Dear design office,

Our research group steers thin instruments into the small airways of the lung with magnets held outside the body. We need a soft magnetic catheter for this, and with each one a see-through, life-size test airway of the same patient's left bronchial tree. We supply the scan. The first route ends in the upper lobe's anterior branch. We need about 30 sets a year, each for one patient, for bench trials at room temperature.

The rig exists. Its magnets give up to 24 mT at the airway, and we want a route to need no more than 15. An upright feeder lets the catheter down 80 mm on a polymer filament of 2 mm (±0.03), out of a channel of 3 mm bore. You may rework the filament's free end and the channel's mouth, nothing else.

We need the full 80 mm of reach beyond the channel. The leading 60 mm must enter bores of 2.5 mm. The catheter carries no tool, weighs under 0.5 g and presses on the wall with no more than 2 mN. If the tip wedges, the feeder draws back its whole stroke before it stops, and nothing may stay behind in the airway. The catheter goes on and off the filament by hand, without tools, but must never let go inside the channel. The airway has to fit a space of 160 x 110 x 45 mm.

No medical standard applies yet, but tell us how the pull strength compares with ISO 10555.

Our own small workshop for soft prototypes will make it. It has one technician and no money for hardened tools, and its printer is only trusted with walls of 0.6 mm and up. The price should be modest; the technician's hours matter more than the materials.

Kind regards,
The navigation group

---

## What the rig and the airway ask

Three cases set the design.

- **Turning into the upper lobe.** The path turns by about 80° in 20 mm. The field must bend the body that far at 15 mT or less.
- **Hanging.** The feeder is upright, so the body can hang from it and need not be pushed.
- **A wedged tip.** The feeder then stretches the soft lengths by 80 mm. That pull sets every joint in the catheter.

With no tool to carry, the body can be a solid rod. I make it 2 mm across, which leaves 0.25 mm a side in a 2.5 mm bore.

## Where the magnetism sits

| Choice | Option | Result |
|---|---|---|
| Body | Solid magnets in soft silicone | For 2.7 mA m² even a stubby bar of 1.4 x 1.5 mm, set 25° off the axis, takes 1.9 mm of the 2 and leaves 0.05 mm of skin over its corners. A ball of 1.65 mm fits, but offers nothing to hold its direction by in the mould. Lost. |
| Body | Magnetic silicone all along | 15 mT turns each millimetre with 4 µN m. At about 1 MPa the last 20 mm bend by at most 4 x 20² / (2 x 785) = 1 rad, under 60°, and the turn needs 80°. Lost. |
| Body | Firm magnetic lengths between very soft ones | Each firm length can be magnetised its own way, and the soft ones do the bending. **Chosen.** |
| Grip on filament | Press fit | Bore ±0.05 and filament ±0.03 spread the fit by 0.16 mm: 8% hoop strain, far past yield. Lost. |
| Grip on filament | Latch in a notch | Needs no friction. **Chosen.** |
| Airway | Bores in a clear block | 133 x 95 x 37 mm is about half a kilogram of resin for one patient. Lost. |
| Airway | Thin-walled tree | About 8 g. **Chosen.** |

The 80 mm divides into a 17 mm base flexure, four 10 mm segments, three 7.5 mm flexures and a 0.5 mm cap. A 20 mm segment would span the whole turn as a chord. Segments of 5 mm with flexures of 3.75 mm would have half the torque against twice the stiffness.

## Torque at each flexure

A segment holds 31.4 mm³ of compound. At 107 mT remanence that is 2.7 mA m², or 27 µN m at 10 mT. The red silicone is about 69 kPa, so an inner flexure takes EI/L = 7.2 µN m a radian.

| Flexure | Most at 10 mT, µN m | To bend 90° | To hold the rest level |
|---|---|---|---|
| 1 (11 mm free) | 108 | 8 | 115 |
| 2 | 81 | 11 | 60 |
| 3 | 54 | 11 | 26 |
| 4 | 27 | 11 | 6 |

These torques are ceilings, because they fall as a segment lines up with the field. One segment in a field square to the rod settles near 70°, weight aside. Flexure 1 cannot hold the whole body level at 10 mT. The body therefore hangs, and the field only lifts its forward part.

At 90° the skin of an inner flexure strains by 1 x 1.57 / 7.5 = 21%, which this silicone bears easily. The flexures have no stops.

For this route the segments are magnetised at 195, 155, 180 and 155°, measured from the tipward axis. Two 0.33 mm cross holes, 6 mm apart, keep each segment's roll in its magnetising tray and in the final mould. The one nearer the tip is 0.35 mm off the axis, so a segment fits its pins one way only.

## A latch in half a millimetre

A 2 mm filament in a 3 mm channel leaves 0.5 mm a side. The coupling's collar is 2.9 mm. Its 2.15 mm socket only guides the filament, and leaves walls of 0.275 mm at the shank and 0.375 mm at the collar.

The filament gets one filed flat notch, 1.1 mm behind its end, 4.5 mm long, leaving 1.65 mm. A lance cut free in the socket's lower wall drops into it. The bite is at least 1.97 − 1.68 = 0.29 mm. The lance points away from the mouth, so a pull sets it deeper.

A quarter turn lifts the lance out. Coupling and lance then stand about 3.1 mm across, so they cannot unlatch in a 3 mm bore.

As the filament's head passes, the lance bends by up to 0.58 mm. As a plain strip it bears 1.5 x 2000 x 0.375 x 0.58 / 6.1² = 18 MPa, of the resin's 45. With its true shape and at the worst sizes I estimate 21 MPa there, 14 under a wedged tip and 28 in the proof pull.

## When the tip wedges

The free red length is 11 + 22.5 = 33.5 mm. Stretched by 80 mm it pulls with roughly 69 kPa x 2.4 x 3.14 mm² = 0.5 N.

- Each of the seven bonds between coupling and last segment bears 0.5 / 3.14 = 160 kPa.
- A segment at its central cross hole has 2.48 mm² left and bears 200 kPa.
- The red round the coupling's 1.4 mm barb has 1.6 mm², so 310 kPa if it carries everything. It tears near 1400.

Every catheter gets a 100 g pull, about twice the load, before its tip is trimmed. Hung on the last segment, the weight would miss the cap's bond. It hangs instead on the red sprue, which leaves the cap at its flat nose and widens toward the syringe. At the nose the sprue is 1.4 mm across and bears 0.98 / 1.54 = 640 kPa.

## What thirty a year allows

| Piece | Material | Process | What it asks of the shape |
|---|---|---|---|
| Magnetic segment, 4 | Silicone with an equal mass of NdFeB powder | Cast four at a time in a split mould, then magnetised | Plain rod, holes formed by pins |
| Flexures, 4, and tip cap | Shore 00-30 silicone, red | One syringe shot, led past the pinned segments by a side runner with a gate to each flexure | One outside diameter, rounded only at the nose |
| Coupling | Tough resin | Printed mouth down | Lance grows from its root |
| Sleeve | Clear silicone | Cut from tube | Constant section |
| Test airway | Clear flexible resin, Shore 80A | Printed from the inlet up | All ends open, so bores drain |

A single red shot makes all the soft lengths and bonds them at once, which saves the technician eight glued joints.

The airway has 0.8 mm walls, above the printer's 0.6. Its trunk and 18 branches follow the scan.

## Bought in, and what is absent

We buy the silicones, red pigment, primer, magnetic powder, resins, 2 x 2.5 mm tube and 0.33 mm guide wire. The catheter has no motor, wire, sensor or hose. Its only link to the rig is the filament.

## Building and using it

1. Choose the route and the four directions of magnetisation.
2. Cast, part and magnetise the segments.
3. Print the coupling, prime its prong and push the sleeve onto its neck.
4. Lay coupling and sleeve in the straight mould, pin the segments in order, and inject the red.
5. Cure, draw the pins, cut off the side runner, make the proof pull by the sprue and trim the tip.
6. Print, wash and post-cure the airway.

In use, the coupling is pressed on until it latches. To change catheters, run it out of the channel, give it a quarter turn and pull. This takes about 12 mm of filament beyond the 80 mm stroke, which the feeder doesn't have. The channel's last 12 mm must become a mouthpiece that comes off by hand. Its lock has to be worked out from the channel's outside diameter, which the brief doesn't give, and must be tested, as it stands inside the airway. The brief allows the channel to be changed at its mouth only, so the group must still be asked whether these 12 mm count as that. The model that follows has neither this nor the thicker coupling walls asked for below, and both hold up its release. Nothing is repaired.

## Against the brief

- **80 mm reach:** met. At full feed the coupling ends at the channel's mouth.
- **2.5 mm bores:** met. All but the first 6 mm, inside the 2.5 mm sleeve, is 2 mm across.
- **3 mm channel:** met, with 2.9 mm. The margin is thin, so each collar must pass a 2.95 mm ring. The channel's mouth needs a 0.5 mm chamfer.
- **Under 0.5 g:** met, about 0.42 g: 0.24 in the segments, 0.13 in the red and 0.05 in coupling and sleeve.
- **15 mT:** to be tested. The planned route, to the end of the upper lobe's anterior branch, peaks at √(4.5² + 11² + 1²) = 12 mT.
- **2 mN on the wall:** to be tested both ways. I estimate under 0.4 on the way in. With the magnets parked, drawing back can take a pull of up to 0.07 N, which presses on the 80° turn with up to 2 x 0.07 x sin 40° = 0.09 N, or 90 mN. So the magnets run the route's field backwards as the feeder draws back, and hold the body in the same shapes. The model's notes still park them here, and must be changed. Friction can still raise the wall's 0.4 mN round all the body's bends, which add up to about 130°, or 2.27 rad. At a coefficient of 0.5 that gives 0.4 x e^(0.5 x 2.27) = 1.2 mN, but at 1 it gives 0.4 x e^2.27 = 3.9 mN, nearly twice the limit. The airway is therefore wetted with soapy water before a trial, and the force must be measured.
- **Wedged tip:** to be tested on every catheter. The bonds' strength is not yet measured.
- **By hand, and never loose in the channel:** missed by hand, as full feed leaves the coupling in the channel; its hold there is to be tested. By its nominal sizes the lance cannot lift out in the channel, but the margin is only about 0.1 mm. Pulled off without the turn, it breaks.
- **Airway space:** met, at about 133 x 95 x 37 mm in a space of 160 x 110 x 45 mm.
- **See-through airway:** to be tested. The printed resin is clear but frosted. If that hides the catheter, the airway needs a clear flexible coat, which isn't in the model yet.
- **0.6 mm walls:** missed on the coupling. The channel leaves only 0.5 mm, so each socket and hook is gauged. The filament's end must be turned down to fit a bore of 2.7 - 2 x 0.6 = 1.5 mm in the 2.7 mm shank, and the stiffer lance worked out anew, which may lengthen coupling and mouthpiece.
- **ISO 10555:** missed. It asks for 15 N at 2 mm across, and the lance yields at an estimated 1.5 N. The soft lengths would tear near 1.4 x 3.14 = 4.4 N in any case. This is a bench catheter only.
- **Price and technician's hours:** not costed. The hours for a first set must be timed, and the set priced from them, before release. No hardened tools are needed, as silicone injected by hand hardly wears a soft mould.

The feed runs to a plan, with nothing on board to report where the tip is. The proof pull also softens the red slightly, so its stiffness must be measured afterwards.

design.py (build123d, millimetres) builds the pieces and their assembly, and ends with product, the parts list, where each made piece names the folder of its shop programs. Its other words: bodies: what moves as one, the first standing still; joins: how the copies of a body hold; joints: a tree, each at 0 in the pose drawn; after: joints that move first; loose: taken away before the rest moves; order: each copy with the way it comes from, and how far; show: about six seconds of the product at work; flexes: a piece that bends as the hinge; part_of: the larger machine; in_place: wound, tied or threaded where it sits; yearly: how many are made in a year; spec: the ratings, loads, sizes and flows of such a product; turn: leaves its place by turning; drives: what moves each axis; tools: tool points with their payload.

FILE: design.py
"""Magnetic tentacle: a soft catheter for the small airways, beside its printed left bronchial tree."""
import math

from build123d import *


# ---- Catheter: 17 + 4 x 10 + 3 x 7.5 + 0.5 = 80 of silicone, cast straight in one shot; each piece runs along its own +x
BODY_D = 2
SEGMENT_L = 10
BASE_L, FLEXURE_L = 17, 7.5
FLEXURE_LENGTHS = (BASE_L, FLEXURE_L, FLEXURE_L, FLEXURE_L)
CAP_L, CAP_EDGE_R = 0.5, 0.3
INDEX_D, INDEX_PITCH = 0.33, 6  # for the guide pins that keep a segment's roll angle in tray and mould
INDEX_KEY = 0.35  # the hole at the tip end is off the axis, so that a segment fits its pins one way only
INDEX_AT = [((SEGMENT_L - INDEX_PITCH) / 2, 0), ((SEGMENT_L + INDEX_PITCH) / 2, INDEX_KEY)]
MAGNETISED = (195, 155, 180, 155)  # for this route; degrees from +x (to the tip) toward +y (the side of the key)
PIVOT_SHARE = 0.48
BEND_RANGE, TWIST_RANGE = 90, 90  # each way from straight; elastic, without stops
WEDGED_PULL = 0.5  # newtons through latch, anchor and every bond, if the tip sticks and the feeder draws back its whole stroke
PROOF_GRAMS = 100  # twice that pull, on each finished catheter

# ---- The rig's side of the coupling: the feeder's polymer filament, with one flat notch filed behind its end
FILAMENT_D, FILAMENT_TOL = 2, 0.03
NOTCH_LEAVES, NOTCH_TOL, NOTCH_L = 1.65, 0.03, 4.5  # from its floor across the filament: it is 0.29 deep at least
HEAD_L, HEAD_LEAD = 1.1, 0.3  # the round end ahead of the notch, and its chamfer
CHANNEL_D = 3  # the insertion channel's bore, whose mouth must have a chamfer of 0.5

# ---- Coupling: it is pressed on the filament until its lance drops into the notch, and comes off after a quarter turn.
# In the channel the lance has no room to lift out of the notch, and in use the coupling stays in there
SHANK_D, SHANK_L = 2.7, 5.8
KEEL_D = 2.5  # a swelling under the shank, flush with the collar, that thickens the lance's root to 0.375
COLLAR_D, COLLAR_L, COLLAR_LEAD = 2.9, 3.6, 0.4  # the fingers hold it here
CONE_L, NECK_L = 0.6, 1.4
COUPLING_L = SHANK_L + COLLAR_L + CONE_L + NECK_L
WINDOW_FROM, WINDOW_L, WINDOW_W, WINDOW_R = 2, 3.6, 1, 0.3  # in the upper wall
SOCKET_D, SOCKET_TOL, SOCKET_L = FILAMENT_D + 0.15, 0.05, 9.2  # it only guides; mouth and collar take the side loads
# The lance is cut free in the lower wall and points away from the mouth, so a pull sets it deeper. Its flat hook keeps the roll.
# At the worst sizes it bears 21 MPa as the head passes, 8 while fitted, 14 under a wedged tip and 28 in the proof, of 45
LANCE_FROM, LANCE_L, LANCE_W, LANCE_SLOT = 1.6, 6.2, 1, 0.4
LANCE_PRELOAD = 0.1  # on the notch's floor, so that the bite is the notch's depth however the print strays
HOOK_H, HOOK_RAMP, HOOK_LAND = 0.7, 3.7, 0.2
ROOT_FROM, ROOT_BLEND, ROOT_RISE = 0.8, 1.4, 0.3  # the slope from the round bore down to the lance's flat face
BACK_FROM = 2.6  # from here its back falls away, so that it clears the channel when it is latched
HOOK_AT = LANCE_FROM + LANCE_L
HOOK_GAP, HOOK_GAP_TOL = NOTCH_LEAVES - LANCE_PRELOAD, 0.1  # from the hook across to the socket's upper wall
NECK_D, NECK_BARB_D, NECK_TIP_D = 2.05, 2.2, 1.8  # a barb for the sleeve, whose ramp is the lead-in
VENT_W, VENT_DEPTH = 0.4, 0.4  # a groove in the neck lets the air out of the sleeve as the tail is cast
PRONG_D, PRONG_L, PRONG_ROOT = 1.1, 4, 0.15  # the tail is cast round it
BARB_D, BARB_L, BARB_TIP_D = 1.4, 1.2, 0.7
SLEEVE_D, SLEEVE_LAP = 2.5, 6
SLEEVE_L = NECK_L + SLEEVE_LAP

SOCKET_AT = (27.5, 43.9, 1.5)
HEADING, DROOP, ROLL = -60, 0.33, -12
BENDS = (-15, -24, 25, 17)

# ---- On the table, with the collar held: (tilt, lean, turn) of each flexure while a level field of 20 mT turns
SWEEP = [
    ((0, -32, 0), (0, -60, 0), (0, 35, 0), (0, -5, 0)),  # field at 165 degrees
    ((0, -88, 0), (0, -64, 0), (0, 35, 0), (0, -5, 0)),  # on to 225
    ((0, -47, 0), (0, -51, 0), (0, 44, 0), (0, 3, 0)),  # back to 150
    ((0, 22, 0), (0, -46, 0), (0, 45, 0), (0, 3, 0)),  # back to 75
]

# ---- Its way into the airway: a swing from the table onto the feeder's line, then the feed along it
# The line is upright in use, and the channel's mouth is where the coupling ends at full feed, 12 inside the inlet.
# The swing also sets the roll: the coupling's window looks square to the route's plane, and may be 20 degrees off
SWING_AT, SWING_ABOUT, SWING = (39, 163, 0), (0.13, -0.34, 0.94), -22.5
FEED_HEADING, FEED_BACK = -81, 110  # the last 80 are the feeder's stroke, out of the insertion channel
# To the end of the upper lobe's anterior branch. mm still to feed: the field (x, y, z) in mT, which runs evenly from row to row,
# and (tilt, lean, turn) of each flexure. Field, weight and flexures hold these shapes, and the wall bears under 0.4 mN of 3.7.
ROUTE = {
    80: ((0, 3, 0), ((0, -6, 1), (1, -37, 3), (1, 31, 1), (-2, 11, 1))),
    70: ((0.5, 3, -1), ((0, -6, -4), (-4, -36, -8), (2, 31, -2), (2, 14, -2))),
    60: ((1.5, 2.5, -1.5), ((-1, -7, -3), (-4, -36, -8), (3, 34, -3), (3, 22, -2))),
    50: ((2, 2.5, -1.5), ((0, -7, -2), (-2, -35, -5), (5, 40, -2), (2, 20, -1))),
    42: ((2.5, 0, -1.5), ((-1, -9, -2), (1, -26, -5), (6, 43, -3), (5, 30, -2))),
    36: ((2, -3, -1), ((0, -9, 1), (3, -22, -3), (5, 39, -2), (17, 46, -13))),
    30: ((1, -5, 0), ((0, -9, 2), (4, -19, -1), (7, 43, 1), (25, 59, -13))),
    24: ((1, -6, 0), ((-1, -9, -2), (7, -11, 5), (17, 49, -10), (33, 70, -25))),
    18: ((1, -6.5, 0), ((0, -13, -9), (3, -2, 9), (23, 68, -7), (25, 53, -21))),
    12: ((1.5, -7.5, -0.5), ((1, -12, 2), (6, -1, -10), (38, 85, -35), (10, 46, 2))),
    6: ((3, -9, -0.5), ((1, -3, -3), (12, 11, 1), (47, 78, -26), (7, 33, -6))),
    0: ((4.5, -11, -1), ((4, 7, -7), (15, 23, 5), (35, 70, -23), (-2, 32, -3))),
}

# ---- Test airway: the left lung's bronchi, as rows (x, y, z, outside diameter)
AIRWAY_WALL = 0.8
SECTIONS_A_ROW, BREAK_THROUGH = 3, 0.2
INLET_AT, INLET_FACES = (-14, 56.2, 8), (-0.28, 0.86, -0.43)  # it rests on this lip, the lingula and the lateral basal twig
TRUNK = [  # main bronchus, lower lobe, posterior basal
    (-14.9, 61.9, 4.9, 17.2), (-14, 56.3, 7.7, 17.1), (-13.4, 51, 9.8, 15.7), (-12.7, 46, 11.5, 16.3),
    (-10.9, 40.2, 12.7, 15.1), (-10.1, 33.7, 13.5, 15.5), (-9.7, 26.8, 14.2, 14.1), (-10.5, 19.8, 15, 13.1),
    (-10.7, 12.9, 15.7, 12.3), (-8.8, 5.9, 16.4, 11.9), (-6.9, -1, 17, 11.3), (-4.3, -7.4, 17.4, 10.5),
    (-2.7, -13.9, 17.5, 10.3), (0, -19.8, 17.4, 9.1), (3.2, -25.3, 16.9, 7.7), (6.5, -30.5, 15.9, 7.1),
    (10.4, -35.9, 14.8, 6.9), (13.3, -41.7, 13.8, 6.7), (14.8, -47.7, 13, 5.8), (16.9, -53.9, 12.4, 5.6),
    (18.8, -59.4, 12, 4.4), (20.4, -64.2, 11.6, 5.4), (22.8, -71, 11, 5.2),
]
BRANCHES = {  # name: (blend radius at its root, rows from inside its parent to its open end)
    "upper lobe and anterior": (2, [
        (-10.1, 26.8, 14.4, 9.9), (-12.6, 19.8, 15.3, 12.1), (-15.2, 13.7, 16.6, 12.5), (-19.4, 8.3, 18.6, 11.9),
        (-24.7, 6.2, 21, 9.7), (-29.8, 7.7, 23.2, 9.5), (-34.5, 10.2, 25, 7.5), (-39.2, 11.7, 26.4, 6.1),
        (-43.3, 13.5, 27.4, 6.3), (-47.4, 16.5, 28.2, 6.5), (-51.5, 20, 28.8, 5.9),
    ]),
    "apical": (2, [
        (-27.9, 6.9, 22.3, 5.9), (-30.7, 11.8, 24.3, 7.1), (-33.7, 16.3, 25.8, 6.1), (-36.3, 21, 27.2, 4.7),
        (-38.8, 25.3, 28.8, 4.6), (-40.3, 29.6, 31.2, 5.3),
    ]),
    "apical riser": (1.2, [(-32.7, 14.8, 25.2, 4.1), (-34.5, 16.9, 29.5, 4.7), (-35.3, 17.6, 33.5, 5.1), (-35.6, 17.9, 37, 5.3)]),
    "anterior riser": (1.5, [(-36.9, 10.9, 25.6, 4.3), (-39.6, 9.3, 28.8, 4.9), (-40.8, 8.4, 32, 4.9), (-41.2, 8, 35, 5.1)]),
    "lingula": (1.2, [
        (-14.9, 9.9, 16.6, 7.9), (-20.2, 3.6, 15.5, 9.5), (-25.8, -2, 13.3, 9.1), (-30.8, -6.4, 11, 8),
        (-36.1, -9, 8.6, 6.5), (-41.9, -10.3, 6.2, 5.3), (-48.4, -10.4, 4.2, 6), (-54.9, -11, 3.1, 6.3),
    ]),
    "lingular twig": (1, [(-36.3, -9, 8.5, 4), (-42, -13, 8.2, 4.8), (-47.1, -17.6, 8.6, 4.3)]),
    "lingular riser": (1.2, [(-30.8, -6.4, 11, 4.6), (-34, -10.1, 14, 5), (-35.7, -12.9, 17.8, 4.4), (-36.2, -14.2, 21.5, 3.9)]),
    "inferior lingular": (1.2, [
        (-25.6, -2, 13.2, 6), (-28.2, -8.6, 10.6, 6.8), (-29.4, -14.9, 9.3, 6.5), (-31.4, -21.2, 9, 5.8),
        (-34.2, -26.6, 9.4, 5), (-35.9, -29.9, 10.4, 5.7), (-37, -32.6, 11.8, 5.4),
    ]),
    "superior": (1.5, [
        (-9.4, 8.4, 16.4, 7.9), (-5.6, 2.6, 17.8, 9.5), (-1.6, -1.6, 19.6, 8.1), (2.3, -4, 21.6, 6.9),
        (5.8, -7.1, 23.5, 5.4), (9, -9.3, 25.6, 5), (11.9, -10, 28.6, 3.6),
    ]),
    "superior twig": (1.2, [(1.4, -3.6, 21, 4.1), (3, -0.2, 22.6, 4.9), (3.7, 3.1, 24, 4.9), (5.2, 5.9, 25.2, 4.6)]),
    "superior riser": (1.5, [(2.3, -4, 21.6, 3.8), (4, -1.6, 26.2, 4.3), (5.4, 0.7, 30.4, 4.3), (6.1, 1.6, 34.4, 4.4)]),
    "anterior basal": (0.8, [
        (-2.6, -13.5, 17.4, 6), (-1.4, -18.8, 15.4, 6.8), (-0.8, -24.3, 13.4, 7), (-0.7, -30.3, 12.4, 7.3),
        (-1.6, -36.3, 11.8, 7.2), (-2.2, -42.3, 10.6, 5.9), (-4, -47.5, 9.6, 4.8), (-4.8, -52.9, 9, 4.4),
    ]),
    "anterior basal twig": (1.5, [(-1.2, -33.3, 12.4, 5), (-3.1, -38.5, 14.8, 5.7), (-5.3, -42.2, 17.6, 5.3), (-6.6, -44.9, 20.4, 4.7)]),
    "lateral basal": (1, [
        (5.5, -28.7, 16.1, 5), (11.5, -34.3, 13.2, 6.4), (17.7, -39.6, 10, 6.4), (23.9, -43.2, 7.8, 5.7),
        (30.4, -45.5, 7.2, 4.5), (38.6, -48.4, 7.6, 4.2),
    ]),
    "lateral basal twig": (1, [(22.4, -42.4, 8.2, 3.8), (28.3, -47.3, 4.6, 4.2), (34, -52.2, 1.9, 4)]),
    "first stub": (1.5, [(4.3, -27.3, 16.6, 3.8), (5.1, -29.7, 20, 4.2), (5.4, -30.6, 23.5, 4.1)]),
    "second stub": (1.5, [(14.6, -47.2, 13.1, 3.4), (14.6, -49.2, 15.8, 3.8), (14.6, -49.8, 18.5, 3.8)]),
    "third stub": (1.5, [(23.5, -43, 8, 3.4), (24.9, -44.3, 10.7, 3.8), (25.5, -44.9, 13.5, 3.8)]),
}
EARS = [  # the ridges on the two sides of the inlet, from inside its wall to their square ends
    [(-20.4, 48.5, 11.5, 1), (-20.6, 51.8, 11.5, 2.8), (-20.9, 55.2, 11.5, 3.4)],
    [(-6.3, 59.5, 7.5, 1), (-6.6, 56, 8.5, 2.6), (-6.4, 52.2, 9.5, 3.4)],
]


def make_magnetic_segment():
    """The link, and the magnet that the field turns: 2.7 mA m2 at a remanence of 107 mT."""
    with BuildPart() as segment:
        with BuildSketch(Plane.YZ):
            Circle(BODY_D / 2)
        extrude(amount=SEGMENT_L)
        with Locations(*INDEX_AT):
            Hole(INDEX_D / 2)
    return segment.part


def rod(length):
    """Shore 00-30 silicone with 0.1% red pigment."""
    with BuildPart() as red:
        with BuildSketch(Plane.YZ):
            Circle(BODY_D / 2)
        extrude(amount=length)
    return red.part


def prong():
    """The coupling's barbed anchor in the tail."""
    with BuildPart() as anchor:
        with BuildSketch():
            with BuildLine():
                Polyline(
                    (0, 0), (0, PRONG_D / 2 + PRONG_ROOT), (PRONG_ROOT, PRONG_D / 2), (PRONG_L - BARB_L, PRONG_D / 2),
                    (PRONG_L - BARB_L, BARB_D / 2), (PRONG_L, BARB_TIP_D / 2), (PRONG_L, 0),
                    close=True,
                )
            make_face()
        revolve(axis=Axis.X)
    return anchor.part


def make_base_flexure():
    """Its tail is cast inside the sleeve and round the prong; the rest is the first hinge."""
    with BuildPart() as base:
        add(rod(BASE_L))
        add(prong(), mode=Mode.SUBTRACT)
    return base.part


def make_inner_flexure():
    """Hinge and return spring in one, alike between all segments."""
    return rod(FLEXURE_L)


def make_tip_cap():
    """The soft end of the red shot, ahead of the last segment."""
    with BuildPart() as cap:
        add(rod(CAP_L))
        fillet(cap.faces().sort_by(Axis.X)[-1].edges(), CAP_EDGE_R)
    return cap.part


def coupling_blank():
    """The coupling's outside, from its rim to the end of its neck."""
    collar_end, neck_from = SHANK_L + COLLAR_L, COUPLING_L - NECK_L
    with BuildPart() as blank:
        with BuildSketch():
            with BuildLine():
                Polyline(
                    (0, 0), (0, SHANK_D / 2), (SHANK_L, SHANK_D / 2),
                    (SHANK_L + COLLAR_LEAD, COLLAR_D / 2), (collar_end, COLLAR_D / 2), (neck_from, SLEEVE_D / 2),
                    (neck_from, NECK_D / 2), (neck_from + NECK_L / 2, NECK_D / 2), (neck_from + NECK_L / 2, NECK_BARB_D / 2),
                    (COUPLING_L, NECK_TIP_D / 2), (COUPLING_L, 0),
                    close=True,
                )
            make_face()
        revolve(axis=Axis.X)
        with BuildSketch(Plane.YZ):
            with Locations((0, (KEEL_D - COLLAR_D) / 2)):
                Circle(KEEL_D / 2)
        extrude(amount=SHANK_L + COLLAR_LEAD)
    return blank.part


def make_coupling():
    """A latching socket for the filament at one end, a barbed neck and prong for the silicone at the other."""
    floor, crest = -SOCKET_D / 2, SOCKET_D / 2 - HOOK_GAP
    with BuildPart() as coupling:
        add(coupling_blank())
        with Locations((COUPLING_L, 0, 0)):
            add(prong())
        with BuildSketch(Plane.YZ):
            Circle(SOCKET_D / 2)
        extrude(amount=SOCKET_L, mode=Mode.SUBTRACT)
        # The window looks the way of the index holes, and so marks the roll
        with BuildSketch():
            with Locations((WINDOW_FROM + WINDOW_L / 2, 0)):
                RectangleRounded(WINDOW_L, WINDOW_W, WINDOW_R)
        extrude(amount=COLLAR_D, mode=Mode.SUBTRACT)
        # The lance: its flat face and sloping back, its hook, and the slot that frees it
        with BuildSketch(Plane.XZ):
            Polygon((ROOT_FROM, floor + ROOT_RISE), (ROOT_FROM + ROOT_BLEND, floor), (HOOK_AT, floor), (HOOK_AT, floor + ROOT_RISE), align=None)
            Polygon((BACK_FROM, -COLLAR_D / 2), (BACK_FROM, -COLLAR_D), (HOOK_AT, -COLLAR_D), (HOOK_AT, crest - HOOK_H), align=None)
        extrude(amount=(LANCE_W + LANCE_SLOT) / 2, both=True, mode=Mode.SUBTRACT)
        with BuildSketch(Plane.XZ):
            Polygon((HOOK_AT - HOOK_LAND - HOOK_RAMP, floor), (HOOK_AT, floor), (HOOK_AT, crest), (HOOK_AT - HOOK_LAND, crest), align=None)
        extrude(amount=LANCE_W / 2, both=True)
        with BuildSketch():
            with Locations((LANCE_FROM + (LANCE_L + LANCE_SLOT) / 2, 0)), GridLocations(0, LANCE_W + LANCE_SLOT, 1, 2):
                SlotOverall(LANCE_L + LANCE_SLOT, LANCE_SLOT)
            with Locations((HOOK_AT + LANCE_SLOT / 2, 0)):
                Rectangle(LANCE_SLOT, LANCE_W + LANCE_SLOT)
        extrude(amount=-COLLAR_D, mode=Mode.SUBTRACT)
        # The vent runs out on the cone
        with BuildSketch():
            with BuildLine():
                Polyline(
                    (COUPLING_L, BODY_D / 2 - VENT_DEPTH), (COUPLING_L - NECK_L, BODY_D / 2 - VENT_DEPTH),
                    (SHANK_L + COLLAR_L, COLLAR_D / 2), (COUPLING_L, COLLAR_D / 2),
                    close=True,
                )
            make_face()
        extrude(amount=VENT_W / 2, both=True, mode=Mode.SUBTRACT)
    return coupling.part


def make_sleeve():
    """Clear silicone tube on the coupling's neck. The tail cures fast to its bore, and cannot spread over the barb."""
    with BuildPart() as sleeve:
        with BuildSketch(Plane.YZ):
            Circle(SLEEVE_D / 2)
            Circle(BODY_D / 2, mode=Mode.SUBTRACT)
        extrude(amount=SLEEVE_L)
    return sleeve.part


def eased(rows, u):
    """The row at u (0 the first, 1 the next) on the Catmull-Rom spline through all of them."""
    u = min(max(u, 0), len(rows) - 1)
    k = min(int(u), len(rows) - 2)
    t, b, c = u - k, rows[k], rows[k + 1]
    a = rows[k - 1] if k else [2 * p - q for p, q in zip(b, c)]
    d = rows[k + 2] if k + 2 < len(rows) else [2 * q - p for p, q in zip(b, c)]
    return [q + t * (r - p + t * (2 * p - 5 * q + 4 * r - s + t * (3 * (q - r) + s - p))) / 2 for p, q, r, s in zip(a, b, c, d)]


def bronchus(rows, wall=0):
    """A round branch lofted through its rows; with wall, its lumen, which runs just past both ends."""
    last, seam = SECTIONS_A_ROW * (len(rows) - 1), Vector(0, 0, -1)
    with BuildPart() as branch:
        for k in range(last + 1):
            behind, here, ahead = (eased(rows, k / SECTIONS_A_ROW + step) for step in (-1, 0, 1))
            way = (Vector(ahead[:3]) - Vector(behind[:3])).normalized()
            seam = (seam - way * seam.dot(way)).normalized()
            past = BREAK_THROUGH * ((k == last) - (k == 0)) if wall else 0
            with BuildSketch(Plane(Vector(here[:3]) + way * past, seam, way)):
                Circle(here[3] / 2 - wall)
        loft()
    return branch.part


def make_test_airway():
    """Clear flexible resin, Shore 80A; every branch is open at its end."""
    with BuildPart() as airway:
        add(bronchus(TRUNK))
        for blend, rows in BRANCHES.values():
            add(bronchus(rows))
            fillet(airway.edges(Select.NEW), blend)
        add([bronchus(rows) for rows in EARS])
        for rows in [TRUNK, *(rows for _, rows in BRANCHES.values())]:
            add(bronchus(rows, AIRWAY_WALL), mode=Mode.SUBTRACT)
        split(bisect_by=Plane(INLET_AT, z_dir=INLET_FACES), keep=Keep.BOTTOM)
    return airway.part


def turned(angle):
    """A turn of the lying rod at a bond, about its outer rim: the bond stays shut, and the rubber gives on the inside."""
    rim = Pos(0, -math.copysign(BODY_D / 2, angle), 0)
    return rim * Rot(0, 0, angle) * rim.inverse()


# ---- Places, from the coupling to the tip
COUPLING_AT = Pos(SOCKET_AT) * Rot(0, 0, HEADING) * Rot(0, DROOP, 0)
ROLLED = Rot(ROLL, 0, 0)
FLEXURES_AT, SEGMENTS_AT, PIVOTS = [], [], []
TIP_AT = COUPLING_AT * Pos(COUPLING_L, 0, 0)
for k, (length, bend) in enumerate(zip(FLEXURE_LENGTHS, BENDS)):
    first_turn = bend / 2 if k else 0  # the tail leaves its sleeve straight
    FLEXURES_AT.append(TIP_AT * turned(first_turn))
    PIVOTS.append(Plane(TIP_AT * Pos(PIVOT_SHARE * length, 0, 0)))
    SEGMENTS_AT.append(FLEXURES_AT[-1] * Pos(length, 0, 0) * turned(bend - first_turn))
    TIP_AT = SEGMENTS_AT[-1] * Pos(SEGMENT_L, 0, 0)

if __name__ == "__main__":
    segment, flexure = make_magnetic_segment(), make_inner_flexure()
    assembly = Compound(children=[
        Location() * make_test_airway(),  # Test airway-1
        COUPLING_AT * ROLLED * make_coupling(),  # Coupling-1
        FLEXURES_AT[0] * Pos(-NECK_L, 0, 0) * make_sleeve(),  # Sleeve-1
        FLEXURES_AT[0] * make_base_flexure(),  # Base flexure-1
        FLEXURES_AT[1] * flexure,  # Second flexure-1
        FLEXURES_AT[2] * flexure,  # Third flexure-1
        FLEXURES_AT[3] * flexure,  # Fourth flexure-1
        *[place * ROLLED * segment for place in SEGMENTS_AT],  # Magnetic segment
        TIP_AT * make_tip_cap(),  # Tip cap-1
    ])

FLEXURES = ["Base flexure-1", "Second flexure-1", "Third flexure-1", "Fourth flexure-1"]
SEGMENTS = [f"Magnetic segment-{k}" for k in (1, 2, 3, 4)]
LINKS = ["coupling", "link 1", "link 2", "link 3", "link 4"]
RED, BLACK = "#9c1f45 plastic", "#17131b plastic"
SHOW_FEED = 32  # mm a second


def shaped(angles):
    """The joint values for one shape of the body."""
    return {f"flexure {k}.{axis}": value for k, three in enumerate(angles, 1) for axis, value in zip(("tilt", "lean", "turn"), three)}


product = {
    "name": "Magnetic tentacle bronchial catheter with its test airway",
    "yearly": 30,  # a laboratory casts each one to one patient's route
    "part_of": "magnetic navigation rig: two arms with permanent magnets, a filament feeder and its insertion channel",
    "pieces": {  # the colours are in the material; nothing is coated
        "Test airway": {"folder": "test_airway", "material": "resin", "finish": "frosted clear #b4bfc2"},
        "Coupling": {"folder": "coupling", "material": "resin", "finish": "#46546a plastic"},
        "Sleeve": {"folder": "sleeve", "material": "silicone", "finish": "clear #d9a0c8"},
        "Base flexure": {"folder": "base_flexure", "material": "silicone", "finish": RED},
        "Second flexure": {"folder": "inner_flexure", "material": "silicone", "finish": RED},
        "Third flexure": {"folder": "inner_flexure", "material": "silicone", "finish": RED},
        "Fourth flexure": {"folder": "inner_flexure", "material": "silicone", "finish": RED},
        "Magnetic segment": {"folder": "magnetic_segment", "material": "silicone", "finish": BLACK},
        "Tip cap": {"folder": "tip_cap", "material": "silicone", "finish": RED},
    },
    "bodies": {
        "airway": ["Test airway-1"],
        "coupling": ["Coupling-1", "Sleeve-1", FLEXURES[0]],
        "link 1": [SEGMENTS[0], FLEXURES[1]],
        "link 2": [SEGMENTS[1], FLEXURES[2]],
        "link 3": [SEGMENTS[2], FLEXURES[3]],
        "link 4": [SEGMENTS[3], "Tip cap-1"],
    },
    "joins": [
        ["Sleeve-1", "Coupling-1", "press"],
        [FLEXURES[0], "Coupling-1", "overmould"],  # keyed behind the barb, on a primed prong
        [FLEXURES[0], "Sleeve-1", "overmould"],
        *[[red, black, "overmould"] for red, black in zip(FLEXURES, SEGMENTS)],
        *[[red, black, "overmould"] for red, black in zip([*FLEXURES[1:], "Tip cap-1"], SEGMENTS)],
    ],
    "joints": [
        {"name": "insertion", "type": "turn-slide", "on": "airway", "moves": "coupling", "loose": True,
         "at": SWING_AT, "about": SWING_ABOUT, "axis": Vector(-1, 0, 0).rotate(Axis.Z, FEED_HEADING),
         "range": {"slide": [0, FEED_BACK], "turn": [SWING, 0]}, "after": {"insertion.slide": FEED_BACK}},
        *[{"name": f"flexure {k + 1}", "type": "ball", "on": LINKS[k], "moves": LINKS[k + 1], "flexes": FLEXURES[k],
           "at": PIVOTS[k].origin, "axis": PIVOTS[k].x_dir,
           "range": {"tilt": [-BEND_RANGE, BEND_RANGE], "lean": [bend - BEND_RANGE, bend + BEND_RANGE], "turn": [-TWIST_RANGE, TWIST_RANGE]}}
          for k, bend in enumerate(BENDS)],
    ],
    # No motor, supply, wire or board is on board. The rig's two N52 magnets (970 A m2 each) give up to 24 mT from 0.25 m,
    # and the route takes 12 at most. Each 10 mT gives up to 108, 81, 54 and 27 uN m at flexures 1 to 4; a right angle takes 11.
    # The limp body is never pushed: it hangs on the coupling with 2.5 to 3.7 mN all the way in, and the field lifts its tip.
    # It is drawn back with the magnets parked, against 0.07 N at most; a wedged tip, stretched by the whole stroke, pulls 0.5 N.
    # The lance bites 0.29 or more, needs no friction and yields at about 1.5 N. It is proved at 1 N with the anchor and the seven bonds:
    # that is 310 kPa on a bond, against 160 from the wedged tip and the 1400 at which the red tears.
    "drives": [],
    "tools": [{"on": "Tip cap-1", "at": (TIP_AT * Pos(CAP_L, 0, 0)).position, "payload_kg": 0}],
    "order": [
        # The sleeve goes over the bare prong and up the neck's ramp, as far as the shoulder
        {"put": ["Coupling-1"], "from": [0, 0, 1], "travel": 10},
        {"put": ["Sleeve-1"], "from": Plane(COUPLING_AT).x_dir, "travel": 10},
        # Both lie in the one straight mould, and each segment goes from its magnetising tray onto its pins there
        *[{"put": [black], "from": [0, 0, 1], "travel": 10} for black in SEGMENTS],
        {"put": [*FLEXURES, "Tip cap-1"], "in_place": "poured"},
        {"put": ["Test airway-1"], "from": [0, 0, 1], "travel": 40},
    ],
    "show": [
        *[{"move": shaped(angles), "seconds": 0.5} for angles in SWEEP],
        {"move": {**shaped([(0, bend, 0) for bend in BENDS]), "insertion.slide": FEED_BACK}, "seconds": 0.7},
        {"move": {"insertion.turn": SWING}, "seconds": 0.5},
        *[{"move": {**shaped(angles), "insertion.slide": left}, "seconds": round((before - left) / SHOW_FEED, 2), "steady": True}
          for before, (left, (field, angles)) in zip([FEED_BACK, *ROUTE], ROUTE.items())],
    ],
    "spec": {
        "grams": 8.4,  # 0.4 for the catheter, and an estimate of 8 for the airway
        "loads": [{"on": SEGMENTS[-1], "newtons": WEDGED_PULL, "way": Plane(TIP_AT).x_dir}],
    },
}
